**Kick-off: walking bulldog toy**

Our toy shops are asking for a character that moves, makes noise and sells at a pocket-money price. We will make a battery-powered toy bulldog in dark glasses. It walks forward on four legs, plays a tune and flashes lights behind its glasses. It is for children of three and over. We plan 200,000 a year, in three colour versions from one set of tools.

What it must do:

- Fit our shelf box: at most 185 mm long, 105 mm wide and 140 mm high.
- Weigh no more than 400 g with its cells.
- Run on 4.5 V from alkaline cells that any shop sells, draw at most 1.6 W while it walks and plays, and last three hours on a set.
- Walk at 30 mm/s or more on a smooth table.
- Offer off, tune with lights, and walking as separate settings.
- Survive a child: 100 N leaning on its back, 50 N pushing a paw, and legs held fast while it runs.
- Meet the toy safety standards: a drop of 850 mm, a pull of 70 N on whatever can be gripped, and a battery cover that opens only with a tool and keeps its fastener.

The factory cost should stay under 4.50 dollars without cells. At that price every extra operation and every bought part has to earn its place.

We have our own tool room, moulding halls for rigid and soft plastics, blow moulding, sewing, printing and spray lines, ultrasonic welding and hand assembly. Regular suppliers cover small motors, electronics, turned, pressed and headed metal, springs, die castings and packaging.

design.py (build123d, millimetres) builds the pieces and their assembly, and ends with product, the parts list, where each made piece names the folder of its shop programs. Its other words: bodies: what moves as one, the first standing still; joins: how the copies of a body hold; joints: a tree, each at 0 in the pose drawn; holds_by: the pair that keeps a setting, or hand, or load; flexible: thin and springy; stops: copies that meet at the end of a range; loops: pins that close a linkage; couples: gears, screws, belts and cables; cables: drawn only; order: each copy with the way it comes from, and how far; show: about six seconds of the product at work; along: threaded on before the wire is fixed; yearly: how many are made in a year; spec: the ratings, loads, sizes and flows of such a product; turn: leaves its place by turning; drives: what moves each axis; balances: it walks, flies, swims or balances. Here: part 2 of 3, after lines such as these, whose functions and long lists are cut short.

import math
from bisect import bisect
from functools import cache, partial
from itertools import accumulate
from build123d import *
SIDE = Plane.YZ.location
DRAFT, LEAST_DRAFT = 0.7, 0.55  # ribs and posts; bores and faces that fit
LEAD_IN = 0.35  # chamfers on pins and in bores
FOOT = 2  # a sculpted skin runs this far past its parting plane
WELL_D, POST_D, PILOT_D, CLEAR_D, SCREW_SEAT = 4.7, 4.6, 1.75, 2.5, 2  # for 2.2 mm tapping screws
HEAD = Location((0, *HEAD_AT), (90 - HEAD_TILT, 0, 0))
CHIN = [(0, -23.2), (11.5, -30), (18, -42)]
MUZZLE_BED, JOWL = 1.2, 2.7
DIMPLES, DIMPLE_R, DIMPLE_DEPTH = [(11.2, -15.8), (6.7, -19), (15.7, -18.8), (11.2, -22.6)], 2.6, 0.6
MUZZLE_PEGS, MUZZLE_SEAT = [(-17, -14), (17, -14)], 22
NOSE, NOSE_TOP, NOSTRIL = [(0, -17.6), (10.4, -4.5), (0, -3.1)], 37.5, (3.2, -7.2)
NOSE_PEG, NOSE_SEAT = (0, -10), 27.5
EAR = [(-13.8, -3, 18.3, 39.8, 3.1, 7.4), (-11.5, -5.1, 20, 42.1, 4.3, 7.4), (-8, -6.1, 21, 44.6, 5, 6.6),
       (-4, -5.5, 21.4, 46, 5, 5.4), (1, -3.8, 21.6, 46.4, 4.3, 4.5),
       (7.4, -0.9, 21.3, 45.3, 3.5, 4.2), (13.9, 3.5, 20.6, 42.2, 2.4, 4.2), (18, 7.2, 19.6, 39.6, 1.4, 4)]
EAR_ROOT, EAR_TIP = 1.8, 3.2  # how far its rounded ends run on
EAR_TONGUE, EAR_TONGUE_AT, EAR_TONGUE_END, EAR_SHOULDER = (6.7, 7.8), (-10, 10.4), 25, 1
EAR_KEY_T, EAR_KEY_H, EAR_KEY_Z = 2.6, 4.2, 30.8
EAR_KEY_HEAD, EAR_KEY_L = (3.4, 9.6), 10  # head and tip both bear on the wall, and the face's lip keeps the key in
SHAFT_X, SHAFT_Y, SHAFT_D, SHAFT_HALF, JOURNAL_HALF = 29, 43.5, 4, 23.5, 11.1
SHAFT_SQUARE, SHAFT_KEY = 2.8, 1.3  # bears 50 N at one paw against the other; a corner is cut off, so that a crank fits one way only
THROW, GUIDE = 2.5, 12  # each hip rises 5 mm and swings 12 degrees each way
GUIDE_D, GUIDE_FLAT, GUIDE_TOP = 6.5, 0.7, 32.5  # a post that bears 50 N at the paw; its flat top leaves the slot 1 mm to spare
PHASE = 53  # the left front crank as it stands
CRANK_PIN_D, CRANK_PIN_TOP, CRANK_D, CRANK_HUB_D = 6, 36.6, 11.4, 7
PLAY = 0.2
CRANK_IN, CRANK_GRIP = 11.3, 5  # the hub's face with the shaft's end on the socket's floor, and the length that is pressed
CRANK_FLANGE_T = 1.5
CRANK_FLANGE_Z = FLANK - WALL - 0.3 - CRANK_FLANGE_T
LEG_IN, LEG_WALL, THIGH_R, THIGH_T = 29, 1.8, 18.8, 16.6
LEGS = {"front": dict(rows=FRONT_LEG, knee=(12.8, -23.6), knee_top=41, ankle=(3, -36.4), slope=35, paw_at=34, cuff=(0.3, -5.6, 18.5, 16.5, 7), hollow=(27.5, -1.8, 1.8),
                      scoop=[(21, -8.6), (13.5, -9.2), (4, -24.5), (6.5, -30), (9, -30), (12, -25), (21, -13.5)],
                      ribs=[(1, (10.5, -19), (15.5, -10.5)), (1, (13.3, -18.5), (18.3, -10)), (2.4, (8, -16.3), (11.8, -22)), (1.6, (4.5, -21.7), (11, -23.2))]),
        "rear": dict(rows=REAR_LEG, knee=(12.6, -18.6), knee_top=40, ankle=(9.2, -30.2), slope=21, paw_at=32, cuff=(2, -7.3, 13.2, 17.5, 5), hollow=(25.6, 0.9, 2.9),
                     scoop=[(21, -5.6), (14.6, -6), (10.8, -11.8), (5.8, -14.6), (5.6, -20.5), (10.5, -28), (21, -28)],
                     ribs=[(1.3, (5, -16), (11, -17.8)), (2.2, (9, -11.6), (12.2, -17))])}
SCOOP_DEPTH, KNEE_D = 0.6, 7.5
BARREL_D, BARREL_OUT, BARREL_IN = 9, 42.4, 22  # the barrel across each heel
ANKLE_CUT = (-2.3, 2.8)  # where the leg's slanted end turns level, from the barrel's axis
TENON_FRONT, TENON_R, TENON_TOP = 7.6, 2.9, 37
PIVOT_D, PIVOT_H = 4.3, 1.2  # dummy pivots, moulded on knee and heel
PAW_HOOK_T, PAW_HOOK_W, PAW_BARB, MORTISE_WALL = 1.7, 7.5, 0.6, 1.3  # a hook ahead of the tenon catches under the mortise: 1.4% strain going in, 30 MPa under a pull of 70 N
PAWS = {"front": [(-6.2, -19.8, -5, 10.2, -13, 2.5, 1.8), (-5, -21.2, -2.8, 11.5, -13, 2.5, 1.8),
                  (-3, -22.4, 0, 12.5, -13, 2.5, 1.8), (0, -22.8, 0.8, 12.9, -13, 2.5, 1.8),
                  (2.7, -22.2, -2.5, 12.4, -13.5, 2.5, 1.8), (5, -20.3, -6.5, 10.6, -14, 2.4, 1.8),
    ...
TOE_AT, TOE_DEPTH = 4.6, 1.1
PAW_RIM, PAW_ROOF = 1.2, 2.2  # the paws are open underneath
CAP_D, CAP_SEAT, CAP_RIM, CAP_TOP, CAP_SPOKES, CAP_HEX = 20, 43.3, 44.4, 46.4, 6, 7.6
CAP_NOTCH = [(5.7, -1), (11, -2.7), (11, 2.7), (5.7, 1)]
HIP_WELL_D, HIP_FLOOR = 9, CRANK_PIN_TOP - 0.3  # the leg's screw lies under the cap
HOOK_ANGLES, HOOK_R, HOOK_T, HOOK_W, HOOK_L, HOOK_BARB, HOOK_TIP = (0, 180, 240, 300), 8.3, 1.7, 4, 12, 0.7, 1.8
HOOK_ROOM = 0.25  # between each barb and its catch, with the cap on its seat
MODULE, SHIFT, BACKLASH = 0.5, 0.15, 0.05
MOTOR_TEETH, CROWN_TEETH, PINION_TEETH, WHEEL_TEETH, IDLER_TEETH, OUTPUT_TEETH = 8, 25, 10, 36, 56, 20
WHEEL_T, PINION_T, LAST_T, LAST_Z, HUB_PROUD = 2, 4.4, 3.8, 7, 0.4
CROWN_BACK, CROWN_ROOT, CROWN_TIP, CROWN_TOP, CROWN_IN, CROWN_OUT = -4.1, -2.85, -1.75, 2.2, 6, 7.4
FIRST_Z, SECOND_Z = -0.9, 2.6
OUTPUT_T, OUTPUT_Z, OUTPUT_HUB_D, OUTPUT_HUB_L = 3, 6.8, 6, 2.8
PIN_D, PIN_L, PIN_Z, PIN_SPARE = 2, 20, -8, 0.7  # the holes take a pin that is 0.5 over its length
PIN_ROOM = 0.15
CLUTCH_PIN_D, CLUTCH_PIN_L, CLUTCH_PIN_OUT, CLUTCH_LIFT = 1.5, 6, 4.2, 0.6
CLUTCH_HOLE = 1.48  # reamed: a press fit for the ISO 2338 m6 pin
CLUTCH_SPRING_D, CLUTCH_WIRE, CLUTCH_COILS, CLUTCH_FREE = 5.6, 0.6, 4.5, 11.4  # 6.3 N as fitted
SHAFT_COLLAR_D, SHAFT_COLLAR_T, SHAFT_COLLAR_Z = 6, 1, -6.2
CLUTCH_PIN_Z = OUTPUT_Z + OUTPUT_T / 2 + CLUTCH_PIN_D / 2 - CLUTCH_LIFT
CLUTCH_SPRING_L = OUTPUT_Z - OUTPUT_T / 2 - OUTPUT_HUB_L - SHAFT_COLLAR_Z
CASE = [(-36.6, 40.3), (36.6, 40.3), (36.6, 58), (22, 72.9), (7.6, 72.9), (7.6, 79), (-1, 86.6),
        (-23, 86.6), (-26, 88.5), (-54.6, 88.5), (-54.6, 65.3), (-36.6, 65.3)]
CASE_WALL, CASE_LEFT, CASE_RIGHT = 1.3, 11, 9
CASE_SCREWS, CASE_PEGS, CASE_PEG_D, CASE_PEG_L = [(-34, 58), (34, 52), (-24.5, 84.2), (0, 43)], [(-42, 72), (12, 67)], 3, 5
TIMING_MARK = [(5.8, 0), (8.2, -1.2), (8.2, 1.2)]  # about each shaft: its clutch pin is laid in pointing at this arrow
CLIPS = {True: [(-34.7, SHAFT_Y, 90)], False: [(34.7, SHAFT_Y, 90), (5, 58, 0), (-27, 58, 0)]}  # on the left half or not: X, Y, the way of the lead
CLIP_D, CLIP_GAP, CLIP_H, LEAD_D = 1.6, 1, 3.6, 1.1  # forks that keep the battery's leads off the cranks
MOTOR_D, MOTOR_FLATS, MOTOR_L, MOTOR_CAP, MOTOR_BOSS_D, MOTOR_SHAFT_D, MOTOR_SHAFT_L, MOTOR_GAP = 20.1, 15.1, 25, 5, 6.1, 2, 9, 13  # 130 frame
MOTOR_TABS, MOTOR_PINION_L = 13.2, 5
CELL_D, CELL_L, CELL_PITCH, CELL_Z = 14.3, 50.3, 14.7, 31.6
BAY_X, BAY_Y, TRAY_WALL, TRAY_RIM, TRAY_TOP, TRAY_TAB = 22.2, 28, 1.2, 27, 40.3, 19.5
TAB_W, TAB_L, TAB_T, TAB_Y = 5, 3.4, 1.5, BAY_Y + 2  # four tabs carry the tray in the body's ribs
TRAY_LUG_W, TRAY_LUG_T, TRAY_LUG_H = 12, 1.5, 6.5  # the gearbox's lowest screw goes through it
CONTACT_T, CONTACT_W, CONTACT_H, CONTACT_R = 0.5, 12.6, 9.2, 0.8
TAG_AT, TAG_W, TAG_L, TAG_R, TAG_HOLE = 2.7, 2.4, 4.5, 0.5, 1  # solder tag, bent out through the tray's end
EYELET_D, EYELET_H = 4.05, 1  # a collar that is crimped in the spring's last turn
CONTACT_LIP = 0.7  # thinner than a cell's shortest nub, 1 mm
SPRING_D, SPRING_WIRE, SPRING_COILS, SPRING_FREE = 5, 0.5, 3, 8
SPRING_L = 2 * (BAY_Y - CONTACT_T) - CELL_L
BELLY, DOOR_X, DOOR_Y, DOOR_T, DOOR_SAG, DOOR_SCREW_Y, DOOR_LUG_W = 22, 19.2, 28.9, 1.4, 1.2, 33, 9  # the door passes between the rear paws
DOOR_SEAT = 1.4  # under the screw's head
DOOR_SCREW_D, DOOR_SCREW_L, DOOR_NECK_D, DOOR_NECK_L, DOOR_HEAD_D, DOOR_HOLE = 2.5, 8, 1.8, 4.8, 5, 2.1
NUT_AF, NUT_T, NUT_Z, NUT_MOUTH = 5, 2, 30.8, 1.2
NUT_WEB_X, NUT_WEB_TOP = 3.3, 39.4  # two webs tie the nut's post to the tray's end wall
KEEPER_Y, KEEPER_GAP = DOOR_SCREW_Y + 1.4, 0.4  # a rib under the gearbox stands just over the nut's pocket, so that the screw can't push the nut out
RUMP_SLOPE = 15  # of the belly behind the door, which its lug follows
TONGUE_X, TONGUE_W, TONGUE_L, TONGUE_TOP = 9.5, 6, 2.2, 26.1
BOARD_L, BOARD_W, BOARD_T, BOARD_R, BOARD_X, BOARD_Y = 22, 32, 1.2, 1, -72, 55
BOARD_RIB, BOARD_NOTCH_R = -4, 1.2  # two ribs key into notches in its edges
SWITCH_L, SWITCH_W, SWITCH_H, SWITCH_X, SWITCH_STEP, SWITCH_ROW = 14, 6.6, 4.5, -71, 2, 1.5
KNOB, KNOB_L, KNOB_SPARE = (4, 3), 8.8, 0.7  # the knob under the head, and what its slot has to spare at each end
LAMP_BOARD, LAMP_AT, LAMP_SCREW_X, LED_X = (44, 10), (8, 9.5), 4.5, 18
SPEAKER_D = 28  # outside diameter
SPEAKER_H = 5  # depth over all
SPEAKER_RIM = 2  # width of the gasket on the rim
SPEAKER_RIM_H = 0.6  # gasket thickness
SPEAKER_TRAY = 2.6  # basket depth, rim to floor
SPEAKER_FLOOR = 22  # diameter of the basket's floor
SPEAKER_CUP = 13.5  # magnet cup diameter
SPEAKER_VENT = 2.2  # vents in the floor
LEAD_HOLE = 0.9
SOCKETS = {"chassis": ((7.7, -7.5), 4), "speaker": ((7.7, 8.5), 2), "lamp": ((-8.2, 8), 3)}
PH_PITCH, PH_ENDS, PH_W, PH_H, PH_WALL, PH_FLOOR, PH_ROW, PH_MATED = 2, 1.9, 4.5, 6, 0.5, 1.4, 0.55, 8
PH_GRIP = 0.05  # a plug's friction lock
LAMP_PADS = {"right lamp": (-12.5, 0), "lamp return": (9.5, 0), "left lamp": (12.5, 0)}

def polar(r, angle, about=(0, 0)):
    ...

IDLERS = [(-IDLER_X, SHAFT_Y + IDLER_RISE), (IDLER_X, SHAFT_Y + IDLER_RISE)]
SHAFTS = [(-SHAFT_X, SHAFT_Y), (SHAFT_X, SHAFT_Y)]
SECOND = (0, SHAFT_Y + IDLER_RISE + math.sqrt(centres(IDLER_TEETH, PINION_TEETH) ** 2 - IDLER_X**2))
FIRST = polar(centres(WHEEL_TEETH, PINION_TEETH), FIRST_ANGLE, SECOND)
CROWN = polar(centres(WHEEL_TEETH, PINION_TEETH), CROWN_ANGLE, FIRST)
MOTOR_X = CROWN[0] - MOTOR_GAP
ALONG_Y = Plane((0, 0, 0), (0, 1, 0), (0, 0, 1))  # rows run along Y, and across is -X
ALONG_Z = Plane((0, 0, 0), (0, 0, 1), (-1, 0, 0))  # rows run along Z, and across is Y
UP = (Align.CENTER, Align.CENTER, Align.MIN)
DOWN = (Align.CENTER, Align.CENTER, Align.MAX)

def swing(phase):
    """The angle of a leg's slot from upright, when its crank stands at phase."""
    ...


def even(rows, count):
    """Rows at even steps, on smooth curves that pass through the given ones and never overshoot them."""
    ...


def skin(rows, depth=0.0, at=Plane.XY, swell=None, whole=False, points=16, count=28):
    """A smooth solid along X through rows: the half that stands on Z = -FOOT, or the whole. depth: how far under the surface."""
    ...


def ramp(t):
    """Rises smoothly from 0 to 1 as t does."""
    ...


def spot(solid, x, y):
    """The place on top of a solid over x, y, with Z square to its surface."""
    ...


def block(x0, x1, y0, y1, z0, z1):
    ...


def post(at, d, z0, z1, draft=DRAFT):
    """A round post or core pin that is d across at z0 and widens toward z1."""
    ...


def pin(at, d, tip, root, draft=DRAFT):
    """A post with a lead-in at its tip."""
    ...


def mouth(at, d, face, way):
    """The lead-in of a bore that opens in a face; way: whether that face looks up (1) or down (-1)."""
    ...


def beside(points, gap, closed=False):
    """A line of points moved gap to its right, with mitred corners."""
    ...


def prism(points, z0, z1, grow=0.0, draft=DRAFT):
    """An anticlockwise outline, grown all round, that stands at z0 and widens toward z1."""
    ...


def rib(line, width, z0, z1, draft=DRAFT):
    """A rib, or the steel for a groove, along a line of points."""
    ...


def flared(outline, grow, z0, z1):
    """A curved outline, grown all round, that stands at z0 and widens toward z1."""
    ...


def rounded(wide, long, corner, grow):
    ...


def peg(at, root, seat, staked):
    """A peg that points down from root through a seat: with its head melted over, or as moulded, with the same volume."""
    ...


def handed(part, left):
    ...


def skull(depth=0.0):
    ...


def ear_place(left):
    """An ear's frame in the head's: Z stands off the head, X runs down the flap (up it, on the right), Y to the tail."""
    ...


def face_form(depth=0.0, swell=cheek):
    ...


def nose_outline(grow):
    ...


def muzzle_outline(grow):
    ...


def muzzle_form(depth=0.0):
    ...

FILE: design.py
def dimples(grow=0.0):
    places = [spot(muzzle_form(), way * x, y).offset(DIMPLE_R - DIMPLE_DEPTH) for x, y in DIMPLES for way in (-1, 1)]
    return [place * Rot(90, 0, 90) * Solid.make_sphere(DIMPLE_R + grow) for place in places]


def lip_crease(grow=0.0):
    """The fine line between the jowls, from the nose to the chin."""
    return rib([(0, NOSE[0][1] + 3), (0, CHIN[0][1] - 1)], 0.5 + 2 * grow, 24, 38) - muzzle_form(0.3 + grow)


def make_muzzle(staked=True):
    with BuildPart() as muzzle:
        add(flared(muzzle_outline, -0.24, 0, 41))
        add(flared(nose_outline, 0, 41, NOSE_SEAT), mode=Mode.SUBTRACT)
        add(muzzle_form(), mode=Mode.INTERSECT)
        add(face_form(MUZZLE_BED - 0.1), mode=Mode.SUBTRACT)
        add([*dimples(), lip_crease()], mode=Mode.SUBTRACT)
        for at in MUZZLE_PEGS:
            add(peg(at, spot(face_form(), *at).origin.Z + 0.3, MUZZLE_SEAT, staked))
    return muzzle.part


def make_nose(staked=True):
    radius = 17
    with BuildPart() as nose:
        with Locations((0, NOSTRIL[1] - 0.5, NOSE_TOP - radius)):
            Sphere(radius, rotation=(90, 0, 0))
        add(flared(nose_outline, -0.15, 41, NOSE_SEAT), mode=Mode.INTERSECT)
        fillet(nose.faces().filter_by(GeomType.SPHERE).edges().filter_by(lambda edge: edge.geom_type != GeomType.CIRCLE), 0.9)
        add(face_form(MUZZLE_BED - 0.1), mode=Mode.SUBTRACT)
        with BuildSketch(Plane.XY.offset(NOSE_TOP - 1.4)):
            with Locations((-NOSTRIL[0], NOSTRIL[1]), NOSTRIL):
                SlotOverall(3, 2.2)
        extrude(amount=3, mode=Mode.SUBTRACT)
        add(peg(NOSE_PEG, NOSE_TOP - 3, NOSE_SEAT, staked))
    return nose.part


def ear_line(row, t):
    """A point on the middle of the ear's thickness, from its front edge (t = -1) to its rear one."""
    x, front, rear, level, camber, _ = row
    return Vector(x, (front + rear + (rear - front) * t) / 2, level + camber * (1 - min(abs(t), 1) ** 3))


def ear_rows():
    """The ear's rows, with its root and tip rounded off."""
    ends = []
    for row, inner, reach in ((EAR[0], EAR[1], -EAR_ROOT), (EAR[-1], EAR[-2], EAR_TIP)):
        x, front, rear, level, camber, thick = row
        for f in (0.85, 0.6, 0.35, 0.15):
            step = reach * math.sqrt(1 - f * f)
            middle, rise = ((row[k] + row[k + m] - inner[k] - inner[k + m]) / 2 / (x - inner[0]) * step for k, m in ((1, 1), (3, 0)))
            middle += (front + rear) / 2
            ends.append((x + step, middle - f * (rear - front) / 2, middle + f * (rear - front) / 2, level + rise, camber * f * f, thick * f))
    return even(sorted(EAR + ends), 30)


@cache
def ear():
    wires = []
    for row in ear_rows():
        turns = [k * math.pi / 10 for k in range(20)]
        spots = [ear_line(row, math.cos(a)) + Vector(0, 0, row[5] / 2 * math.copysign(abs(math.sin(a)) ** 0.65, math.sin(a))) for a in turns]
        wires.append(Wire([Edge.make_spline(spots, periodic=True, parameters=list(range(21)))]))
    (x, y), (wide, long) = EAR_TONGUE_AT, EAR_TONGUE
    head = (HEAD * ear_place(True)).inverse() * SIDE
    with BuildPart() as root:  # seated on the head
        add(rib([(x - wide / 2 - 0.15, y), (x + wide / 2 + 0.15, y)], long + 2 * EAR_SHOULDER, 34, 50, LEAST_DRAFT))
        split(bisect_by=Plane((x, y, 45.7), z_dir=(0.9, 0, -1)))
    with BuildPart() as tongue:
        add(rib([(x - wide / 2, y), (x + wide / 2, y)], long, EAR_TONGUE_END, 40, LEAST_DRAFT))
        chamfer(tongue.edges().group_by(Axis.Z)[0], 0.8)
        add(ear_keyway(), mode=Mode.SUBTRACT)
    with BuildPart() as flap:
        add(Solid.make_loft(wires))
        add(root.part)
        add(head * skull(-0.1), mode=Mode.SUBTRACT)
        add(tongue.part)
    return flap.part


def ear_keyway(reach=6):
    """The hole through the left ear's tongue, a little tight on its key."""
    (x, y), wide, high = EAR_TONGUE_AT, EAR_KEY_T / 2 - 0.03, EAR_KEY_H / 2 - 0.03
    return block(x - wide, x + wide, y - reach, y + 6, EAR_KEY_Z - high, EAR_KEY_Z + high)


def make_ear_key():
    thick, high = EAR_KEY_HEAD
    with BuildPart() as key:
        with BuildSketch():
            with Locations((-thick / 2, 0)):
                RectangleRounded(thick, high, 0.6)
            Rectangle(EAR_KEY_L, EAR_KEY_H, align=(Align.MIN, Align.CENTER))
        extrude(amount=EAR_KEY_T / 2, both=True)
        chamfer(key.faces().sort_by(Axis.X)[-1].edges(), 0.5)
    return key.part


def make_left_ear():
    return ear()


def make_right_ear():
    return ear().mirror(Plane.YZ)


# ---------------------------------------------------------------- legs
@cache
def leg_form(end, depth=0.0):
    rows = LEGS[end]["rows"]
    _, front, rear, top, *rest = rows[0]
    dome = [(THIGH_R * math.sqrt(1 - f * f), front * f, rear * f, (top + FOOT) * (1 - (1 - f * f) ** 1.4) ** (1 / 2.8) - FOOT - 3 * (f < 0.1), *rest)
            for f in (0.06, 0.2, 0.4, 0.6, 0.8, 0.93)]
    dome[0] = (*dome[0][:3], -0.6, *rest)
    return skin([(y, -b, -a, h, -c, m, n) for y, a, b, h, c, n, m in (dome + rows)[::-1]], depth, ALONG_Y.offset(LEG_IN), count=26)


def ankle_line(end):
    """The leg's lower end about the barrel's axis: a slope down to the barrel, then level."""
    return [polar(30, 180 - LEGS[end]["slope"], ANKLE_CUT), ANKLE_CUT, (25, ANKLE_CUT[1])]


def lean(end):
    """How far the slot of a left leg leans, as that leg stands."""
    return swing(PHASE if end == "front" else PHASE + 180)


def ankle(end):
    return Location((*LEGS[end]["ankle"], 0), (0, 0, lean(end)))


def below_ankle(end, depth):
    line = ankle_line(end)
    outline = [(line[0][0], -20), (line[2][0], -20), (line[2][0], 4), (0, 4), *line[1::-1]]
    return [ankle(end) * tool for tool in (prism(outline, LEG_IN - 3, 48, depth, LEAST_DRAFT),
                                           post((0, 0), BARREL_D + 0.5 + 2 * depth, LEG_IN - 3, 48, LEAST_DRAFT))]


def tenon():
    """The leg's tenon, about the barrel's axis."""
    with BuildPart() as tongue:
        with BuildSketch(Plane.XY.offset(LEG_IN - 1)) as outline:
            Polygon((-TENON_FRONT, -TENON_R), (TENON_R, -TENON_R), (TENON_R, 4.5), (-TENON_FRONT, 8), align=None)
            fillet(outline.vertices().group_by(Axis.Y)[0], TENON_R - 0.1)
        extrude(amount=TENON_TOP - LEG_IN + 1, taper=LEAST_DRAFT)
    return tongue.part

def paw_hook():
    """The hook that holds the paw on the tenon, about the barrel's axis."""
    wall, ledge = -TENON_FRONT - MORTISE_WALL, -TENON_R - MORTISE_WALL - 0.15
    back, front = wall - 0.12, wall - 0.12 - PAW_HOOK_T
    outline = [(front, ledge - 1.4), (back - 0.3, ledge - 1.4), (wall + PAW_BARB, ledge - 0.4), (wall + PAW_BARB, ledge), (back, ledge), (back, 9), (front, 9)]
    return prism(outline, LEG_IN + PAW_HOOK_W, LEG_IN - 1, -0.06, LEAST_DRAFT)


def hook_slots(top=CAP_SEAT + 1):
    """The ways through a leg for the hooks of its cap."""
    inner, outer, half = HOOK_R - HOOK_T - HOOK_BARB - 0.1, HOOK_R + 0.08, HOOK_W / 2 + 0.15
    return [Rot(0, 0, angle) * prism(oblong(inner, outer, -half, half), top, LEG_IN - 1, draft=LEAST_DRAFT) for angle in HOOK_ANGLES]


def leg_hollows(end, grow=0.0):
    """The pins that core the knee and the tenon from the inner side."""
    sizes, top = LEGS[end], TENON_TOP - LEG_WALL + grow
    return [post(sizes["knee"], PIVOT_D + 2 * grow, sizes["knee_top"] - LEG_WALL + grow, LEG_IN - 1), post(sizes["ankle"], 3 + 2 * grow, top, LEG_IN - 1),
            ankle(end) * rib([(-4.5, -1.1 - grow), (-4.5, 3 + grow)], 3 + 2 * grow, top, LEG_IN - 1)]


@cache
def leg_core(end, depth=LEG_WALL):
    with BuildPart() as core:
        add(leg_form(end, depth))
        add([*below_ankle(end, depth), post((0, 0), CAP_D + 2 * depth, CAP_SEAT - depth, 48)], mode=Mode.SUBTRACT)
    return core.part


@cache
def leg(end):
    sizes = LEGS[end]
    knee = sizes["knee"]
    slot = Rot(0, 0, lean(end))
    with BuildPart() as scoop:
        add(prism(sizes["scoop"], LEG_IN + 1, 48, draft=LEAST_DRAFT))
        for width, *line in sizes["ribs"]:
            add(rib(line, width, 48, LEG_IN, LEAST_DRAFT), mode=Mode.SUBTRACT)
        add(leg_form(end, SCOOP_DEPTH), mode=Mode.SUBTRACT)
    with BuildPart() as room:  # hub, screw well, a catch for each of the cap's hooks, and the slot's cheeks with a buttress each
        add(leg_core(end))
        add([post((0, 0), HIP_WELL_D + 2.6, HIP_FLOOR - LEG_WALL, 46), post((0, 0), HIP_WELL_D - 0.4, LEG_IN - 3, 46)], mode=Mode.SUBTRACT)
        catch = prism(oblong(HOOK_R - 0.1, HOOK_R + 1.4, -HOOK_W / 2, HOOK_W / 2), CAP_SEAT - HOOK_L + HOOK_ROOM, 46, draft=LEAST_DRAFT)
        add([Rot(0, 0, angle) * catch for angle in HOOK_ANGLES], mode=Mode.SUBTRACT)
        x, y = GUIDE_D / 2 + 0.8, HIP_WELL_D / 2 + 0.3
        add(rib([(0, 0), (0, y)], CRANK_PIN_D - 0.8, LEG_IN - 3, 46, LEAST_DRAFT), mode=Mode.SUBTRACT)
        for line in ([(-x, 22), (-x, y), (x, y), (x, 22)], [(x, GUIDE), (22, GUIDE)], [(-x, GUIDE), (-22, GUIDE)]):
            add(slot * rib(line, 1.1, LEG_IN - 3, 46, LEAST_DRAFT), mode=Mode.SUBTRACT)
    with BuildPart() as link:
        add(leg_form(end))
        add(scoop.part, mode=Mode.SUBTRACT)
        add(post(knee, KNEE_D, sizes["knee_top"], LEG_IN - 1))
        add(pin(knee, PIVOT_D, sizes["knee_top"] + PIVOT_H, sizes["knee_top"] - 0.5))
        add(below_ankle(end, 0), mode=Mode.SUBTRACT)
        add([ankle(end) * tenon(), ankle(end) * paw_hook()])
        add(room.part, mode=Mode.SUBTRACT)
        add(block(-30, 30, -50, 30, LEG_IN - 5, LEG_IN), mode=Mode.SUBTRACT)
        add([*leg_hollows(end), *hook_slots()], mode=Mode.SUBTRACT)
        add([post((0, 0), CAP_D + 0.3, CAP_SEAT, 48), post((0, 0), CRANK_PIN_D + 0.1, HIP_FLOOR + 1, LEG_IN - 1, LEAST_DRAFT)], mode=Mode.SUBTRACT)
        add([mouth((0, 0), CRANK_PIN_D + 0.3, LEG_IN, -1), mouth((0, 0), HIP_WELL_D + 0.2, CAP_SEAT, 1)], mode=Mode.SUBTRACT)
        add(post((0, 0), HIP_WELL_D, HIP_FLOOR, 48, LEAST_DRAFT), mode=Mode.SUBTRACT)
    return link.part


def make_left_front_leg():
    return handed(leg("front"), True)


def make_right_front_leg():
    return handed(leg("front"), False)


def make_left_rear_leg():
    return handed(leg("rear"), True)


def make_right_rear_leg():
    return handed(leg("rear"), False)


def toes(z, y, x):
    return -TOE_DEPTH * math.exp(-(((abs(x) - TOE_AT) / 1.1) ** 2)) * ramp((-y - 14) / 3) * ramp((7.5 - z) / 2)


@cache
def paw_room(end, less=0.0):
    """The hollow under a paw: straight up from the sole's rim, then following the top; less: how far it reaches into the walls."""
    (sole, toe, heel, half, *rest), widest = PAWS[end][0], PAWS[end][-5]
    with BuildPart() as room:
        add(skin([(z, toe + k - less, heel - k + less, half - k + less, *rest) for z, k in ((sole - 1, PAW_RIM), (9, PAW_RIM + 0.7))],
                 at=ALONG_Z, swell=toes, whole=True, points=30, count=2))
        add(skin([(sole - 5, widest[1] - 1.5, widest[2] + 1.5, widest[3] + 1.5, *widest[4:]), *PAWS[end][-5:]],
                 PAW_ROOF - less, ALONG_Z, whole=True, points=10, count=14), mode=Mode.INTERSECT)
    return room.part


def hook_way(end):
    """The opening in a left paw's top for its leg's hook."""
    inner, wall = LEG_IN - LEGS[end]["paw_at"], -TENON_FRONT - MORTISE_WALL
    return prism(oblong(inner - 0.1, inner + PAW_HOOK_W + 0.1, wall - PAW_HOOK_T - PAW_BARB - 0.3, wall + 0.05), 1, 14, draft=LEAST_DRAFT)


def barrel_hollows(end, grow=0.0):
    """Pockets that core a left paw's barrel from below, beside the mortise and clear of the heel's wall."""
    middle, (inner, front, rear) = LEGS[end]["paw_at"], LEGS[end]["hollow"]
    spans = [(BARREL_IN + 1.5, inner), (TENON_TOP + 1.5, BARREL_OUT - 1.7)]
    return [prism(oblong(a - middle, b - middle, front, rear), 2.2 + grow, -7, grow) for a, b in spans]


@cache
def paw(end):
    sizes = LEGS[end]
    middle, (x, y, wide, long, corner) = sizes["paw_at"], sizes["cuff"]
    inner, outer = BARREL_IN - middle, BARREL_OUT - middle
    with BuildPart() as cuff:
        add(Pos(x, y) * flared(partial(rounded, wide, long, corner), -0.25, 14, 0))
        with BuildSketch(Plane.YZ):
            line = beside(ankle_line(end), 0.1)
            Polygon(*line, (line[2][0], 30), (line[0][0], 30), align=None)
        extrude(amount=20, both=True, mode=Mode.SUBTRACT)
        add(rib([(outer - 0.5, 0), (20, 0)], BARREL_D - 0.4, -1, 15), mode=Mode.SUBTRACT)
    with BuildPart() as room:
        add(paw_room(end))
        add(prism(oblong(LEG_IN - middle, TENON_TOP - middle, -TENON_FRONT, TENON_R), -TENON_R - MORTISE_WALL - 0.1, 10, MORTISE_WALL), mode=Mode.SUBTRACT)
    with BuildPart() as foot:
        add(skin(PAWS[end], at=ALONG_Z, swell=toes, whole=True, points=36, count=24))
        add(cuff.part)
        with BuildSketch():
            end_face = [(0, BARREL_D / 2), (0.3, PIVOT_D / 2), (PIVOT_H + 0.1, PIVOT_D / 2), (PIVOT_H + 0.3, PIVOT_D / 2 - 0.3), (PIVOT_H + 0.35, 0)]
            Polygon(*[(outer - 0.3 + u, r) for u, r in end_face[::-1]], *[(inner + 0.3 - u, r) for u, r in end_face], align=None)
        revolve(axis=Axis.X)
        add(room.part, mode=Mode.SUBTRACT)
        add([mortise(end), hook_way(end), *barrel_hollows(end)], mode=Mode.SUBTRACT)
    return foot.part


def mortise(end, grow=0.1):
    """The pocket in a left paw for its leg's tenon."""
    middle, y = LEGS[end]["paw_at"], (TENON_R - TENON_FRONT) / 2
    with BuildPart() as pocket:
        add(rib([(LEG_IN - middle - grow, y), (TENON_TOP - middle + grow, y)], TENON_FRONT + TENON_R + 2 * grow, -TENON_R - grow, 14, LEAST_DRAFT))
        add(Rot(45, 0, 0) * block(-20, 20, -5, 5, -TENON_R - grow - 0.1, -9), mode=Mode.SUBTRACT)
    return pocket.part


def make_left_front_paw():
    return paw("front")


def make_right_front_paw():
    return paw("front").mirror(Plane.YZ)


def make_left_rear_paw():
    return paw("rear")


def make_right_rear_paw():
    return paw("rear").mirror(Plane.YZ)


def make_hip_cap():
    rim, top, tip = CAP_RIM - CAP_SEAT, CAP_TOP - CAP_SEAT, -HOOK_L - HOOK_TIP
    with BuildPart() as hook:
        with BuildSketch(Plane.XZ):
            Polygon((HOOK_R - HOOK_T - 0.4, 0.3), (HOOK_R - HOOK_T - 0.1, -0.5), (HOOK_R - HOOK_T + 0.1, tip), (HOOK_R - 0.3, tip),
                    (HOOK_R + HOOK_BARB, -HOOK_L - 0.5), (HOOK_R + HOOK_BARB, -HOOK_L), (HOOK_R, -HOOK_L), (HOOK_R, 0.3), align=None)
        extrude(amount=HOOK_W, both=True)
        add(rib([(0, 0), (CAP_D, 0)], HOOK_W - 0.15, tip - 1, 1, LEAST_DRAFT), mode=Mode.INTERSECT)
    with BuildPart() as cap:
        with BuildSketch(Plane.XZ):
            Polygon((0, 0), (CAP_D / 2, 0), (CAP_D / 2, rim), (CAP_HEX / 2 + 1.2, top - 0.3), (0, top - 0.3), align=None)
        revolve(axis=Axis.Z)
        with BuildSketch(Plane.XY.offset(-1)):
            with PolarLocations(0, CAP_SPOKES, 90):
                Polygon(*CAP_NOTCH, align=None)
        extrude(amount=6, mode=Mode.SUBTRACT)
        with BuildSketch(Plane.XY.offset(top - 1.1)):
            RegularPolygon(CAP_HEX / 2, 6, major_radius=False)
        extrude(amount=2, mode=Mode.SUBTRACT)
        with Locations((0, 0, top - 1.1)):
            Cylinder(CAP_HEX / 2 - 0.5, 1.5, align=UP)
        fillet(cap.edges().group_by(Axis.Z)[-1], 1)
        with BuildSketch(Plane.XY.offset(top - 0.3)):
            Rectangle(4.4, 0.8)
            Rectangle(0.8, 4.4)
        extrude(amount=1, mode=Mode.SUBTRACT)
        add([Rot(0, 0, angle) * hook.part for angle in HOOK_ANGLES])
    return cap.part


# ---------------------------------------------------------------- drive
def gear_outline(teeth, shift):
    """Involute teeth of 20 degrees, the first along +X."""
    pitch, pressure = MODULE * teeth / 2, math.radians(20)
    base, root, tip = pitch * math.cos(pressure), pitch - MODULE * (1.2 - shift), pitch + MODULE * (0.9 + shift)
    involute = lambda a: math.tan(a) - a
    half = lambda r: math.degrees((math.pi / 2 + 2 * shift * math.tan(pressure) - BACKLASH / MODULE) / teeth + involute(pressure) - involute(math.acos(base / max(r, base))))
    start, edges = max(root, base), []
    for k in range(teeth):
        at = lambda r, side, k=k: polar(r, k * 360 / teeth + side * half(r))
        for side in (-1, 1):
            edges.append(Edge.make_three_point_arc(at(start, side), at((start + tip) / 2, side), at(tip, side)))
            if start > root:
                edges.append(Edge.make_line(at(root, side), at(start, side)))
        edges += [Edge.make_line(at(tip, -1), at(tip, 1)), Edge.make_line(at(root, 1), at(root, -1, k + 1))]
    return Face(Wire(edges))


def make_motor_pinion():
    with BuildPart() as pinion:
        extrude(gear_outline(MOTOR_TEETH, 2 * SHIFT), MOTOR_PINION_L, dir=(0, 0, 1))
        Hole(MOTOR_SHAFT_D / 2 - 0.02)  # pressed on the motor's shaft
        add(mouth((0, 0), MOTOR_SHAFT_D - 0.2, 0, -1), mode=Mode.SUBTRACT)
    return pinion.part


def make_crown_gear():
    flanks = [Wire.make_polygon([(r, -foot / 2, CROWN_ROOT - 0.1), (r, foot / 2, CROWN_ROOT - 0.1), (r, tip / 2, CROWN_TIP), (r, -tip / 2, CROWN_TIP)])
              for r, foot, tip in ((CROWN_IN, 0.85, 0.42), (CROWN_OUT, 1.4, 0.3))]
    with BuildPart() as crown:
        add(post((0, 0), 2 * CROWN_OUT + 0.4, CROWN_BACK, CROWN_ROOT, 0))
        with PolarLocations(0, CROWN_TEETH):
            add(Solid.make_loft(flanks, ruled=True))
        extrude(Pos(0, 0, CROWN_ROOT) * gear_outline(PINION_TEETH, SHIFT), CROWN_TOP - CROWN_ROOT, dir=(0, 0, 1))
        Hole(PIN_D / 2 + 0.05)
    return crown.part


def make_stepped_gear():
    with BuildPart() as gear:
        extrude(gear_outline(WHEEL_TEETH, -SHIFT), WHEEL_T, dir=(0, 0, 1))
        extrude(gear_outline(PINION_TEETH, SHIFT), WHEEL_T + PINION_T, dir=(0, 0, 1))
        Hole(PIN_D / 2 + 0.05)
    return gear.part


def make_idler():
    with BuildPart() as idler:
        extrude(gear_outline(IDLER_TEETH, -SHIFT), LAST_T / 2, both=True)
        with Locations((0, 0, LAST_T / 4), (0, 0, -LAST_T * 3 / 4)):  # a web between rim and hub
            Cylinder(MODULE * IDLER_TEETH / 2 - 2.2, LAST_T / 2, align=UP, mode=Mode.SUBTRACT)
        Cylinder(PIN_D / 2 + 1.3, LAST_T + 2 * HUB_PROUD)
        Hole(PIN_D / 2 + 0.05)
    return idler.part


def clutch_vee():
    """The groove of 90 degrees in an output gear's face; it runs out through a tooth, which marks the gear's timing."""
    foot = CLUTCH_PIN_Z - OUTPUT_Z - CLUTCH_PIN_D / math.sqrt(2)
    with BuildPart() as vee:
        with BuildSketch(Plane.YZ):
            Polygon((-0.1, foot + 0.1), (0.1, foot + 0.1), (1.5, foot + 1.5), (-1.5, foot + 1.5), align=None)
        extrude(amount=MODULE * OUTPUT_TEETH)
    return vee.part


def make_output_gear():
    back = -OUTPUT_T / 2 - OUTPUT_HUB_L
    with BuildPart() as gear:
        extrude(gear_outline(OUTPUT_TEETH, SHIFT), OUTPUT_T / 2, both=True)
        add(post((0, 0), OUTPUT_HUB_D, back, 0))
        Hole(SHAFT_D / 2 + 0.05)  # free to turn and slide
        add([clutch_vee(), mouth((0, 0), SHAFT_D - 0.1, back, -1)], mode=Mode.SUBTRACT)
    return gear.part


def keyed_square():
    """The section of a shaft's left end; the cut corner points at the crank pin."""
    corner = SHAFT_SQUARE / math.sqrt(2)
    return [(SHAFT_KEY, SHAFT_KEY - corner), (SHAFT_KEY, corner - SHAFT_KEY), (0, corner), (-corner, 0), (0, -corner)]


def make_crankshaft():
    with BuildPart() as shaft:
        Cylinder(SHAFT_D / 2, 2 * JOURNAL_HALF)
        with Locations((0, 0, SHAFT_COLLAR_Z)):
            Cylinder(SHAFT_COLLAR_D / 2, SHAFT_COLLAR_T, align=DOWN)
        with BuildSketch(Plane.XY, Plane.XY.rotated((0, 180, 0))):  # the two keys lie half a turn apart
            Polygon(*keyed_square(), align=None)
        extrude(amount=SHAFT_HALF)
        with Locations((0, 0, CLUTCH_PIN_Z)):
            Cylinder(CLUTCH_HOLE / 2, 2 * SHAFT_D, rotation=(0, 90, 0), mode=Mode.SUBTRACT)
    return shaft.part


def coil(d, wire, length):
    with BuildPart() as spring:
        Cylinder(d / 2, length, align=UP)
        Hole(d / 2 - wire)
    return spring.part


def make_clutch_spring():
    return coil(CLUTCH_SPRING_D, CLUTCH_WIRE, CLUTCH_SPRING_L)


def make_crank():
    disc, face = CRANK_FLANGE_Z + CRANK_FLANGE_T, LEG_IN - 0.3
    with BuildPart() as crank:
        add(post((0, 0), CRANK_HUB_D - 0.2, CRANK_IN, disc - 1, LEAST_DRAFT))
        add(post((0, 0), CRANK_D + 2, CRANK_FLANGE_Z, disc, 0))  # flange behind the body's wall
        add(pin((0, 0), CRANK_D, face, disc, 0))
        add(post((0, 0), CRANK_D - 2.6, disc, face, 0), mode=Mode.SUBTRACT)
        add(pin((THROW, 0), CRANK_PIN_D - 0.1, CRANK_PIN_TOP, disc - 0.5, LEAST_DRAFT))
        add(post((THROW, 0), 1.9, disc + 1, CRANK_PIN_TOP + 1, LEAST_DRAFT), mode=Mode.SUBTRACT)
        add([prism(keyed_square(), SHAFT_HALF, CRANK_IN, -0.03, 0), prism(keyed_square(), SHAFT_HALF - CRANK_GRIP, CRANK_IN - 1, 0.01, LEAST_DRAFT),
             prism(keyed_square(), CRANK_IN + LEAD_IN + 0.1, CRANK_IN - 0.1, 0, 45)], mode=Mode.SUBTRACT)
    return crank.part


def gear_seats():
    """Each gear's pin, and Z of the gear's two ends."""
    reach = LAST_T / 2 + HUB_PROUD
    return [(CROWN, CROWN_BACK, CROWN_TOP), (FIRST, FIRST_Z, FIRST_Z + WHEEL_T + PINION_T),
            (SECOND, SECOND_Z, SECOND_Z + WHEEL_T + PINION_T), *((at, LAST_Z - reach, LAST_Z + reach) for at in IDLERS)]


def pin_bore(at, left):
    """A gear pin's bore, across its floor. The central pin fits both halves and sets them to each other; the others fit the half next to their gear."""
    roomy = (CROWN, FIRST) if left else IDLERS
    return PIN_D + PIN_ROOM * (at in roomy)


def case_openings():
    """On the gearbox's seam: the motor's boss, and its terminals and rear bearing."""
    return [Solid.make_cylinder(MOTOR_BOSS_D / 2 + 0.05, 3, Plane((MOTOR_X - 0.5, CROWN[1], 0), z_dir=(1, 0, 0))),
            block(MOTOR_X - MOTOR_L - 3, MOTOR_X - MOTOR_L + 1, CROWN[1] - 8, CROWN[1] + 8, -3, 3.3)]


def gear_windows(left):
    """The output gears, and on the right their springs, dip through the gearbox's floor."""
    half, deep = (5.4, CASE_LEFT) if left else (SHAFT_COLLAR_D / 2 + 0.5, CASE_RIGHT)
    return [rib([(x - half, CASE[0][1] + 0.5), (x + half, CASE[0][1] + 0.5)], 3, deep - CASE_WALL - 0.05, -3, LEAST_DRAFT) for x, _ in SHAFTS]


def nut_keeper():
    """The rib under the right half that lies across the pocket of the door's nut; it reaches past the seam, under the left half's floor."""
    bottom, floor = NUT_Z + NUT_T + NUT_MOUTH + KEEPER_GAP, CASE[0][1]
    return [rib([(KEEPER_Y, bottom), (KEEPER_Y, top)], CASE_WALL, end, 0) for top, end in ((floor + 0.5, CASE_RIGHT), (floor - 0.5, -NUT_AF / 2))]


def case_half(left):
    deep = CASE_LEFT if left else CASE_RIGHT
    floor, slope = deep - CASE_WALL, math.tan(math.radians(DRAFT))
    with BuildPart() as room:
        add(prism(CASE, floor, -1, -CASE_WALL - floor * slope))
        add(rib([(MOTOR_X + 0.8, CROWN[1] - 7), (MOTOR_X + 0.8, CROWN[1] + 12)], 1.3, -2, deep), mode=Mode.SUBTRACT)
        add([post(at, POST_D + 0.2, -2, deep) for at in CASE_SCREWS], mode=Mode.SUBTRACT)
        if left:
            add([rib([(MOTOR_X - x, CROWN[1] - 11), (MOTOR_X - x, CROWN[1] + 11)], 1.2, MOTOR_FLATS / 2 + 0.1, deep) for x in (4, 16)], mode=Mode.SUBTRACT)
    with BuildPart() as half:
        add(prism(CASE, deep, 0, -deep * slope))
        add(room.part, mode=Mode.SUBTRACT)
        add([post(at, pin_bore(at, left) + (2.3 if at in IDLERS else 1.95), (top + PLAY) if left else (PLAY - back), deep - 0.5, LEAST_DRAFT)
             for at, back, top in gear_seats()])  # the gears run between these posts
        if not left:
            add(nut_keeper())
        add([*case_openings(), *gear_windows(left)], mode=Mode.SUBTRACT)
        add([pin(at, CASE_PEG_D, CASE_LEFT + CASE_PEG_L, CASE_LEFT, LEAST_DRAFT) for at in CASE_PEGS])
        face, proud = (deep, 0.4) if left else (floor, -0.4)
        add([Location(at, angle) * prism(TIMING_MARK, face + proud, face - proud) for at, angle in zip(SHAFTS, (0, 180))])
        add([pin(polar((CLIP_D + CLIP_GAP) / 2, way + turn, (x, y)), CLIP_D, deep + CLIP_H, deep - 0.3, LEAST_DRAFT)
             for x, y, way in CLIPS[left] for turn in (-90, 90)])
        if left:
            add([post(at, PIN_D + 2.2, PIN_Z + PIN_L + PIN_SPARE + 1, deep) for at, _, _ in gear_seats()])
            add([post(at, PILOT_D - 0.1, floor, -1, LEAST_DRAFT) for at in CASE_SCREWS], mode=Mode.SUBTRACT)
            add([mouth(at, pin_bore(at, left), top + PLAY, -1) for at, _, top in gear_seats()], mode=Mode.SUBTRACT)  # lead-ins for the pins
        else:
            add([post(at, SHAFT_D + 2.2, CASE_LEFT, deep) for at in SHAFTS + CASE_PEGS])
            add(post(FIRST, MODULE * (WHEEL_TEETH + 1.5) + 0.8, -FIRST_Z + 0.4, -3) & post(SECOND, 6, 3, -4, 0), mode=Mode.SUBTRACT)  # 0.4 clear of the first wheel
            add([post(at, CLEAR_D - 0.1, deep + 1, -1, LEAST_DRAFT) for at in CASE_SCREWS], mode=Mode.SUBTRACT)
            add([post(at, CASE_PEG_D, CASE_LEFT - 1, floor - 1, 0) for at in CASE_PEGS], mode=Mode.SUBTRACT)
        add([post(at, pin_bore(at, left), PIN_Z + PIN_L + PIN_SPARE if left else -PIN_Z, -8, LEAST_DRAFT) for at, _, _ in gear_seats()], mode=Mode.SUBTRACT)
        add([post(at, SHAFT_D + 0.15, floor - 0.1, CASE_LEFT + 1, 0) for at in SHAFTS], mode=Mode.SUBTRACT)  # greased bearings
        add([mouth(at, SHAFT_D - 0.05, floor, -1) for at in SHAFTS], mode=Mode.SUBTRACT)
    return handed(half.part, left)


def make_left_case():
    return case_half(True)


def make_right_case():
    return case_half(False)


def make_motor():
    with BuildPart() as motor:
        for less, top, length in ((0, 0, MOTOR_L - MOTOR_CAP), (1, MOTOR_CAP - MOTOR_L, MOTOR_CAP)):  # can and end cap
            with BuildSketch(Plane.XY.offset(top)):
                Circle((MOTOR_D - less) / 2)
                Rectangle(MOTOR_D + 1, MOTOR_FLATS - less, mode=Mode.INTERSECT)
            extrude(amount=-length)
        fillet(motor.faces().sort_by(Axis.Z)[-1].edges(), 0.9)
        Cylinder(MOTOR_BOSS_D / 2, 1.6, align=UP)
        Cylinder(MOTOR_SHAFT_D / 2 + 0.02, 5.2, mode=Mode.SUBTRACT)
        with Locations((0, 0, -MOTOR_L)):
            Cylinder(MOTOR_BOSS_D / 2, 1.5, align=DOWN)
            with GridLocations(MOTOR_TABS, 0, 2, 1):
                Box(0.4, 2, 3, align=DOWN)  # terminals
    return motor.part


def make_motor_shaft():
    with BuildPart() as shaft:
        add(post((0, 0), MOTOR_SHAFT_D, -2.5, MOTOR_SHAFT_L, 0))
        chamfer(shaft.edges().group_by(Axis.Z)[-1], 0.2)
    return shaft.part


def dowel(d, length):
    with BuildPart() as axle:
        Cylinder(d / 2, length, align=UP)
        chamfer(axle.edges().filter_by(GeomType.CIRCLE), d / 10)
    return axle.part


def make_gear_pin():
    return dowel(PIN_D, PIN_L)


def make_clutch_pin():
    return dowel(CLUTCH_PIN_D, CLUTCH_PIN_L)


def tapping_screw(d, length, head, high, washer=0.0):
    with BuildPart() as screw:
        with BuildSketch(Plane.XZ):
            rim = [(washer / 2, 0), (washer / 2, 0.6), (head / 2, 0.6)] if washer else [(head / 2, 0)]
            Polygon((0, -length), (0.1 * d, -length), (d / 2, 0.8 * d - length), (d / 2, 0), *rim, (head / 2, 0.6 * high), (head / 3, high), (0, high), align=None)
        revolve(axis=Axis.Z)
        with Locations((0, 0, high)):
            Box(d, 0.5, high, mode=Mode.SUBTRACT)
            Box(0.5, d, high, mode=Mode.SUBTRACT)
    return screw.part


def make_shell_screw():
    return tapping_screw(2.2, 8, 4.2, 1.8)


def make_case_screw():
    return tapping_screw(2.2, 16, 4.2, 1.8)


def make_leg_screw():
    return tapping_screw(2.6, 8, 4.9, 2.1, 7.5)


def make_door_screw():
    r, neck, head, high = DOOR_SCREW_D / 2, DOOR_NECK_D / 2, DOOR_HEAD_D / 2, 2.1
    with BuildPart() as screw:
        with BuildSketch(Plane.XZ):
            Polygon((0, -DOOR_SCREW_L), (r - 0.3, -DOOR_SCREW_L), (r, 0.3 - DOOR_SCREW_L), (r, -DOOR_NECK_L), (neck, -DOOR_NECK_L), (neck, 0),
                    (head, 0), (head, 0.9), (0.6 * head, high), (0, high), align=None)
        revolve(axis=Axis.Z)
        with Locations((0, 0, high)):
            Box(DOOR_SCREW_D, 0.5, high, mode=Mode.SUBTRACT)
            Box(0.5, DOOR_SCREW_D, high, mode=Mode.SUBTRACT)
    return screw.part


def make_door_nut():
    with BuildPart() as nut:
        with BuildSketch():
            RegularPolygon(NUT_AF / 2, 6, major_radius=False)
            Circle(DOOR_SCREW_D / 2, mode=Mode.SUBTRACT)
        extrude(amount=NUT_T)
    return nut.part


# ---------------------------------------------------------------- battery bay, in the product's frame
CONTACTS = [(CELL_PITCH, -1, 1), (CELL_PITCH / 2, 1, 2), (-CELL_PITCH / 2, -1, 2), (-CELL_PITCH, 1, 1)]  # x, which end, how many cells


def tag_notches():
    top = TRAY_RIM + CONTACT_H + TAG_R + CONTACT_T + 0.2
    reach = {-1: -BAY_Y - 2, 1: BAY_Y + TAG_R + TAG_L}  # the rear tag goes up between the nut's braces
    return [prism(oblong(x + end * TAG_AT - TAG_W / 2, x + end * TAG_AT + TAG_W / 2, end * (BAY_Y - CONTACT_T), reach[end]), top, TRAY_RIM - 2, 0.2)
            for x, end, cells in CONTACTS if cells == 1]


def oblong(x0, x1, y0, y1):
    (left, right), (near, far) = sorted((x0, x1)), sorted((y0, y1))
    return [(left, near), (right, near), (right, far), (left, far)]


def gear_hollows(wall=0.0):
    """The output gears, with room to lift off their clutch pins, dip into the tray's roof."""
    start, end = OUTPUT_Z - OUTPUT_T / 2 - CLUTCH_LIFT - 0.35 - wall, CASE_LEFT - 1 + wall
    return [Solid.make_cylinder(MODULE * OUTPUT_TEETH / 2 + 0.9 + wall, end - start, Plane((start, y, SHAFT_Y), z_dir=(1, 0, 0))) for y, _ in SHAFTS]


def tray_lug_pin(length=3):
    """The hole in the tray's lug."""
    return Solid.make_cylinder(CLEAR_D / 2, length, Plane((0.5 - CASE_RIGHT, *CASE_SCREWS[-1]), z_dir=(-1, 0, 0)))

def nut_braces():
    """The door's load goes from the nut's post into the end wall by a neck with two webs, and past the tag's slot by a bridge of ribs"""
    top, wall, back = NUT_Z + NUT_T + NUT_MOUTH, BAY_Y + TRAY_WALL / 2, BAY_Y + TAG_R + TAG_L + PLAY
    outer, inner = TAB_W - TRAY_TAB + PLAY, TAG_AT - CELL_PITCH + TAG_W / 2 + PLAY + TRAY_WALL
    with BuildPart() as braces:
        add([rib([(x, wall), (x, DOOR_SCREW_Y - 1)], TRAY_WALL - 0.2, NUT_WEB_TOP + 1, TRAY_RIM, LEAST_DRAFT) for x in (-NUT_WEB_X, NUT_WEB_X)])
        split(bisect_by=Plane((0, wall, NUT_WEB_TOP), z_dir=(0, NUT_WEB_TOP - top, DOOR_SCREW_Y - 2 - wall)), keep=Keep.BOTTOM)
        add(prism([(outer, wall), (inner, wall), (inner, back), (-NUT_WEB_X, back), (-NUT_WEB_X, back + TRAY_WALL), (outer, back + TRAY_WALL)],
                  top, TRAY_RIM, draft=LEAST_DRAFT))
        add(prism(oblong(-NUT_WEB_X, NUT_WEB_X, wall, DOOR_SCREW_Y - 2), top, TRAY_RIM, draft=0))
        with Locations((outer, TAB_Y, TRAY_RIM)):
            Box(TRAY_WALL, TAB_L, TAB_T, align=UP)
    return braces.part.solids()


def make_battery_tray():
    clear = BAY_Y - CONTACT_T - CONTACT_LIP + 0.1
    with BuildPart() as hoods:  # over the output gears, between the cells
        add(gear_hollows(1))
        with BuildSketch(Plane.XZ):
            with Locations((0, CELL_Z), (CELL_PITCH, CELL_Z)):
                Circle(CELL_PITCH / 2 - 0.02)
        extrude(amount=BAY_Y, both=True, mode=Mode.SUBTRACT)
    with BuildPart() as bay:
        add(prism(oblong(-BAY_X, BAY_X, -clear, clear), TRAY_TOP - TRAY_WALL, TRAY_RIM - 1, -0.1, LEAST_DRAFT))
        for x, end, cells in CONTACTS:  # a slot for each contact, with a window to its cells
            half, top = (CONTACT_W + CELL_PITCH * (cells - 1)) / 2 - 0.04, TRAY_RIM + CONTACT_H + 0.1
            add(prism(oblong(x - half, x + half, end * (BAY_Y - CONTACT_T), end * BAY_Y), top, TRAY_RIM - 1, draft=LEAST_DRAFT))
            add(prism(oblong(x - half + 0.8, x + half - 0.8, end * (BAY_Y - 2), end * (BAY_Y - 0.3)), top, TRAY_RIM - 1, draft=LEAST_DRAFT))
        add(hoods.part, mode=Mode.SUBTRACT)
    with BuildPart() as tray:
        add(prism(oblong(-BAY_X, BAY_X, -BAY_Y, BAY_Y), TRAY_TOP, TRAY_RIM, TRAY_WALL - 0.1, LEAST_DRAFT))
        with Locations(*[(a * (TRAY_TAB - TAB_W / 2), b * TAB_Y, TRAY_RIM) for a in (-1, 1) for b in (-1, 1)]):
            Box(TAB_W, TAB_L, TAB_T, align=UP)  # tabs, keyed in the body's ribs
        add(rib([(-CASE_RIGHT - TRAY_LUG_T / 2, way * TRAY_LUG_W / 2) for way in (-1, 1)], TRAY_LUG_T - 0.1, TRAY_TOP + TRAY_LUG_H, TRAY_TOP - 0.1, LEAST_DRAFT))
        add(post((0, DOOR_SCREW_Y), NUT_AF + 3, NUT_Z + NUT_T + NUT_MOUTH, TRAY_RIM))
        add(nut_braces())
        with BuildSketch(Plane((0, DOOR_SCREW_Y, NUT_Z))):
            RegularPolygon(NUT_AF / 2 - 0.04, 6, major_radius=False)
        extrude(amount=NUT_T + 0.2, mode=Mode.SUBTRACT)
        with BuildSketch(Plane((0, DOOR_SCREW_Y, NUT_Z + NUT_T + 0.2))):
            RegularPolygon(NUT_AF / 2 - 0.04, 6, major_radius=False)
        extrude(amount=NUT_MOUTH, taper=-15, mode=Mode.SUBTRACT)
        add([post((0, DOOR_SCREW_Y), DOOR_SCREW_D + 0.4, NUT_Z + 0.1, TRAY_RIM - 1), mouth((0, DOOR_SCREW_Y), DOOR_SCREW_D + 0.5, TRAY_RIM, -1)], mode=Mode.SUBTRACT)
        add(bay.part, mode=Mode.SUBTRACT)
        add([*gear_hollows(), *tag_notches(), tray_lug_pin()], mode=Mode.SUBTRACT)
        with BuildSketch(Plane.YZ):  # clear of the cranks' hubs
            with Locations(*SHAFTS):
                Circle(CRANK_HUB_D / 2 + 0.4)
        extrude(amount=2 * BAY_X, both=True, mode=Mode.SUBTRACT)
    return tray.part


def under_door(depth, length, half=DOOR_X):
    """What lies under the belly's curve, raised by depth."""
    with BuildPart() as under:
        with BuildSketch(Plane.XZ):
            with BuildLine():
                sag = DOOR_SAG * (half / DOOR_X) ** 2
                curve = ThreePointArc((-half, BELLY + depth + sag), (0, BELLY + depth), (half, BELLY + depth + sag))
                Polyline(curve @ 1, (half, 0), (-half, 0), curve @ 0)
            make_face()
        extrude(amount=length, both=True)
    return under.part


def under_rump(depth=0.0):
    """What lies under the belly where it rises behind the door, raised by depth."""
    return Location((0, DOOR_Y + 0.5, BELLY + depth), (RUMP_SLOPE, 0, 0)) * block(-DOOR_LUG_W, DOOR_LUG_W, 0, 12, -8, 0)


def make_battery_door():
    with BuildPart() as door:
        add(under_door(DOOR_T, DOOR_Y))
        for way in (-1, 1):  # ribs that bear on the tray and keep the contacts in
            add([rib([(way * start, end * (DOOR_Y - 0.9)), (way * (DOOR_X - 1), end * (DOOR_Y - 0.9))], 1.4, TRAY_RIM, BELLY - 1)
                 for start, end in ((5.8, -1), (3, 1))])
            x = way * CELL_PITCH / 2
            add(rib([(x, 1 - DOOR_Y), (x, DOOR_Y - 1)], 1, TRAY_RIM - 0.3, BELLY - 1))  # between the cells, against their weight in a fall
        add(rib([(0, DOOR_Y - 0.5), (0, DOOR_SCREW_Y + DOOR_LUG_W / 2 - 0.4)], DOOR_LUG_W - 0.4, TRAY_RIM, BELLY - 1))
        with BuildSketch(Plane.YZ.offset(-TONGUE_X - TONGUE_W / 2), Plane.YZ.offset(TONGUE_X - TONGUE_W / 2)):
            Polygon(*[(y - DOOR_Y, z) for y, z in ((0, BELLY), (0.5, BELLY), (0.5, TONGUE_TOP), (-TONGUE_L, TONGUE_TOP),
                                                   (-TONGUE_L, TONGUE_TOP - 1.3), (0, TONGUE_TOP - 1.3))], align=None)
        extrude(amount=TONGUE_W)
        add(under_door(0, 50, DOOR_X + 2), mode=Mode.SUBTRACT)
        add(under_rump(), mode=Mode.SUBTRACT)
        add([post((0, DOOR_SCREW_Y), DOOR_HEAD_D + 0.5, TRAY_RIM - DOOR_SEAT, BELLY - 1), post((0, DOOR_SCREW_Y), DOOR_HOLE, BELLY, TRAY_RIM + 1, 0)], mode=Mode.SUBTRACT)
    return door.part


def contact(cells, sprung):
    """A plate with a collar for the spring of a minus pole; one for a single cell has a solder tag."""
    with BuildPart() as plate:
        with BuildSketch():
            RectangleRounded(CONTACT_W + CELL_PITCH * (cells - 1), CONTACT_H, CONTACT_R)
        extrude(amount=CONTACT_T)
        if sprung:
            with Locations((-CELL_PITCH * (cells - 1) / 2, 0)):
                Cylinder(EYELET_D / 2, CONTACT_T + EYELET_H, align=UP)
                Hole((EYELET_D - CONTACT_T) / 2)
        if cells == 1:
            with BuildSketch(Plane.XZ.offset(-CONTACT_H / 2)):
                with Locations((TAG_AT, CONTACT_T / 2)):
                    Rectangle(TAG_W, CONTACT_T)
            revolve(axis=Axis((0, CONTACT_H / 2, -TAG_R), (-1, 0, 0)), revolution_arc=90)
            with BuildSketch(Plane.XZ.offset(-CONTACT_H / 2 - TAG_R)):
                with Locations((TAG_AT, -TAG_R - TAG_L / 2)):
                    Rectangle(TAG_W, TAG_L)
                with Locations((TAG_AT, TAG_W / 2 - TAG_R - TAG_L)):
                    Circle(TAG_HOLE / 2, mode=Mode.SUBTRACT)
            extrude(amount=-CONTACT_T)
    return plate.part


def make_end_contact():
    return contact(1, sprung=True)


def make_plus_contact():
    return contact(1, sprung=False)


def make_bridge_contact():
    return contact(2, sprung=True)


def make_cell_spring():
    return coil(SPRING_D, SPRING_WIRE, SPRING_L)


def make_cell():
    with BuildPart() as cell:
        Cylinder(CELL_D / 2, CELL_L - 1.2, align=UP)
        chamfer(cell.edges().filter_by(GeomType.CIRCLE), 0.4)
        Cylinder(2.55, CELL_L, align=UP)
    return cell.part


# ---------------------------------------------------------------- electrics
SWITCH_PINS = [(SWITCH_STEP * (k - 1.5), row) for row in (-SWITCH_ROW, SWITCH_ROW) for k in range(4)]
LED_PITCH = 2.54


def socket_pins(name):
    """The pins of a socket, on the sound board."""
    (x, y), ways = SOCKETS[name]
    return [(x, y + PH_PITCH * (k - (ways - 1) / 2)) for k in range(ways)]


def make_sound_board():
    with BuildPart() as board:
        with BuildSketch():
            RectangleRounded(BOARD_L, BOARD_W, BOARD_R)
            with Locations(*[(SWITCH_X - BOARD_X + x, y) for x, y in SWITCH_PINS], *[at for name in SOCKETS for at in socket_pins(name)]):
                Circle(LEAD_HOLE / 2, mode=Mode.SUBTRACT)
            with Locations(*[(BOARD_RIB, way * BOARD_W / 2) for way in (-1, 1)]):
                Circle(BOARD_NOTCH_R, mode=Mode.SUBTRACT)
        extrude(amount=BOARD_T)
    return board.part


def make_lamp_board():
    with BuildPart() as board:
        with BuildSketch():
            RectangleRounded(*LAMP_BOARD, BOARD_R)
            with GridLocations(2 * LAMP_SCREW_X, 0, 2, 1):
                Circle(CLEAR_D / 2, mode=Mode.SUBTRACT)
            with Locations(*[(a * LED_X + b * LED_PITCH / 2, 0) for a in (-1, 1) for b in (-1, 1)], *LAMP_PADS.values()):
                Circle(LEAD_HOLE / 2, mode=Mode.SUBTRACT)
        extrude(amount=BOARD_T)
    return board.part


def socket(name):
    ways = SOCKETS[name][1]
    long = PH_PITCH * ways + PH_ENDS
    with BuildPart() as header:
        with Locations((0, PH_ROW)):
            Box(long, PH_W, PH_H, align=UP)
        with Locations((0, PH_ROW, PH_FLOOR)):
            Box(long - 2 * PH_WALL, PH_W - 2 * PH_WALL, PH_H, align=UP, mode=Mode.SUBTRACT)
        with Locations((0, PH_ROW - PH_W / 2, PH_FLOOR)):
            Box(PH_PITCH * (ways - 1) - 1, 2, PH_H, align=UP, mode=Mode.SUBTRACT)  # keyway
        with Locations((0, 0, -3.4)):
            with GridLocations(PH_PITCH, 0, ways, 1):
                Box(0.5, 0.5, PH_H + 2.4, align=UP)
    return header.part


def plug(name):
    ways = SOCKETS[name][1]
    long = PH_PITCH * ways + PH_ENDS
    with BuildPart() as housing:
        with Locations((0, PH_ROW, PH_FLOOR)):
            Box(long - 2 * PH_WALL, PH_W - 2 * PH_WALL + PH_GRIP, PH_MATED - PH_FLOOR, align=UP)
        chamfer(housing.edges().group_by(Axis.Z)[0], 0.3)
        with Locations((0, PH_ROW, PH_MATED)):
            Box(long - 0.1, PH_W, 1, align=DOWN)
        with Locations((0, PH_ROW - (PH_W - PH_WALL) / 2, PH_FLOOR + 0.6)):
            Box(PH_PITCH * (ways - 1) - 1.1, PH_WALL, PH_H - 1, align=UP)  # key
        with GridLocations(PH_PITCH, 0, ways, 1):
            Box(0.5, 0.5, PH_H - 0.5, align=UP, mode=Mode.SUBTRACT)
    return housing.part


def make_chassis_socket():
    return socket("chassis")


def make_speaker_socket():
    return socket("speaker")


def make_lamp_socket():
    return socket("lamp")


def make_chassis_plug():
    return plug("chassis")


def make_speaker_plug():
    return plug("speaker")


def make_lamp_plug():
    return plug("lamp")


def make_led():
    with BuildPart() as led:
        Cylinder(1.5, 5.16, align=UP)
        fillet(led.edges().group_by(Axis.Z)[-1], 1.49)
        Cylinder(1.9, 1, align=UP)
        with GridLocations(LED_PITCH, 0, 2, 1):
            Box(0.5, 0.5, 4, align=DOWN)
    return led.part


def make_switch():
    with BuildPart() as switch:
        Box(SWITCH_L, SWITCH_W, SWITCH_H, align=UP)
        with Locations((0, 0, SWITCH_H)):
            Box(KNOB[0] + 2 * SWITCH_STEP, KNOB[1] + 0.2, 2, align=DOWN, mode=Mode.SUBTRACT)
        with Locations(*SWITCH_PINS):
            Box(0.6, 0.4, 2.4, align=DOWN)
    return switch.part


def make_switch_knob():
    with BuildPart() as knob:
        with Locations((0, 0, -1.95)):
            Box(*KNOB, KNOB_L + 1.95, align=UP)
        with Locations((0, 0, KNOB_L)):
            with GridLocations(1, 0, 3, 1):
                Box(0.5, KNOB[1], 0.5, rotation=(0, 45, 0), mode=Mode.SUBTRACT)  # ribs
    return knob.part


def make_speaker_basket():
    a, b, g = SPEAKER_D / 2 - SPEAKER_RIM - 0.8, SPEAKER_FLOOR / 2, -SPEAKER_RIM_H
    with BuildPart() as basket:
        with BuildSketch(Plane.XZ):  # 0.5 mm sheet, pressed to a tray with a flat rim
            with BuildLine():
                Polyline((0, -SPEAKER_TRAY), (b, -SPEAKER_TRAY), (a, g), (SPEAKER_D / 2, g), (SPEAKER_D / 2, g - 0.5),
                         (a + 0.5, g - 0.5), (b + 0.4, -SPEAKER_TRAY - 0.5), (0, -SPEAKER_TRAY - 0.5), close=True)
            make_face()
        revolve(axis=Axis.Z)
        with PolarLocations((SPEAKER_CUP + SPEAKER_FLOOR) / 4, 6):
            Cylinder(SPEAKER_VENT / 2, 100, mode=Mode.SUBTRACT)
        with Locations((0, 0, -SPEAKER_H)):
            Cylinder(SPEAKER_CUP / 2, SPEAKER_H - SPEAKER_TRAY, align=(Align.CENTER, Align.CENTER, Align.MIN))  # the magnet in its cup
        fillet(basket.edges().group_by(Axis.Z)[0], 0.5)
    return basket.part
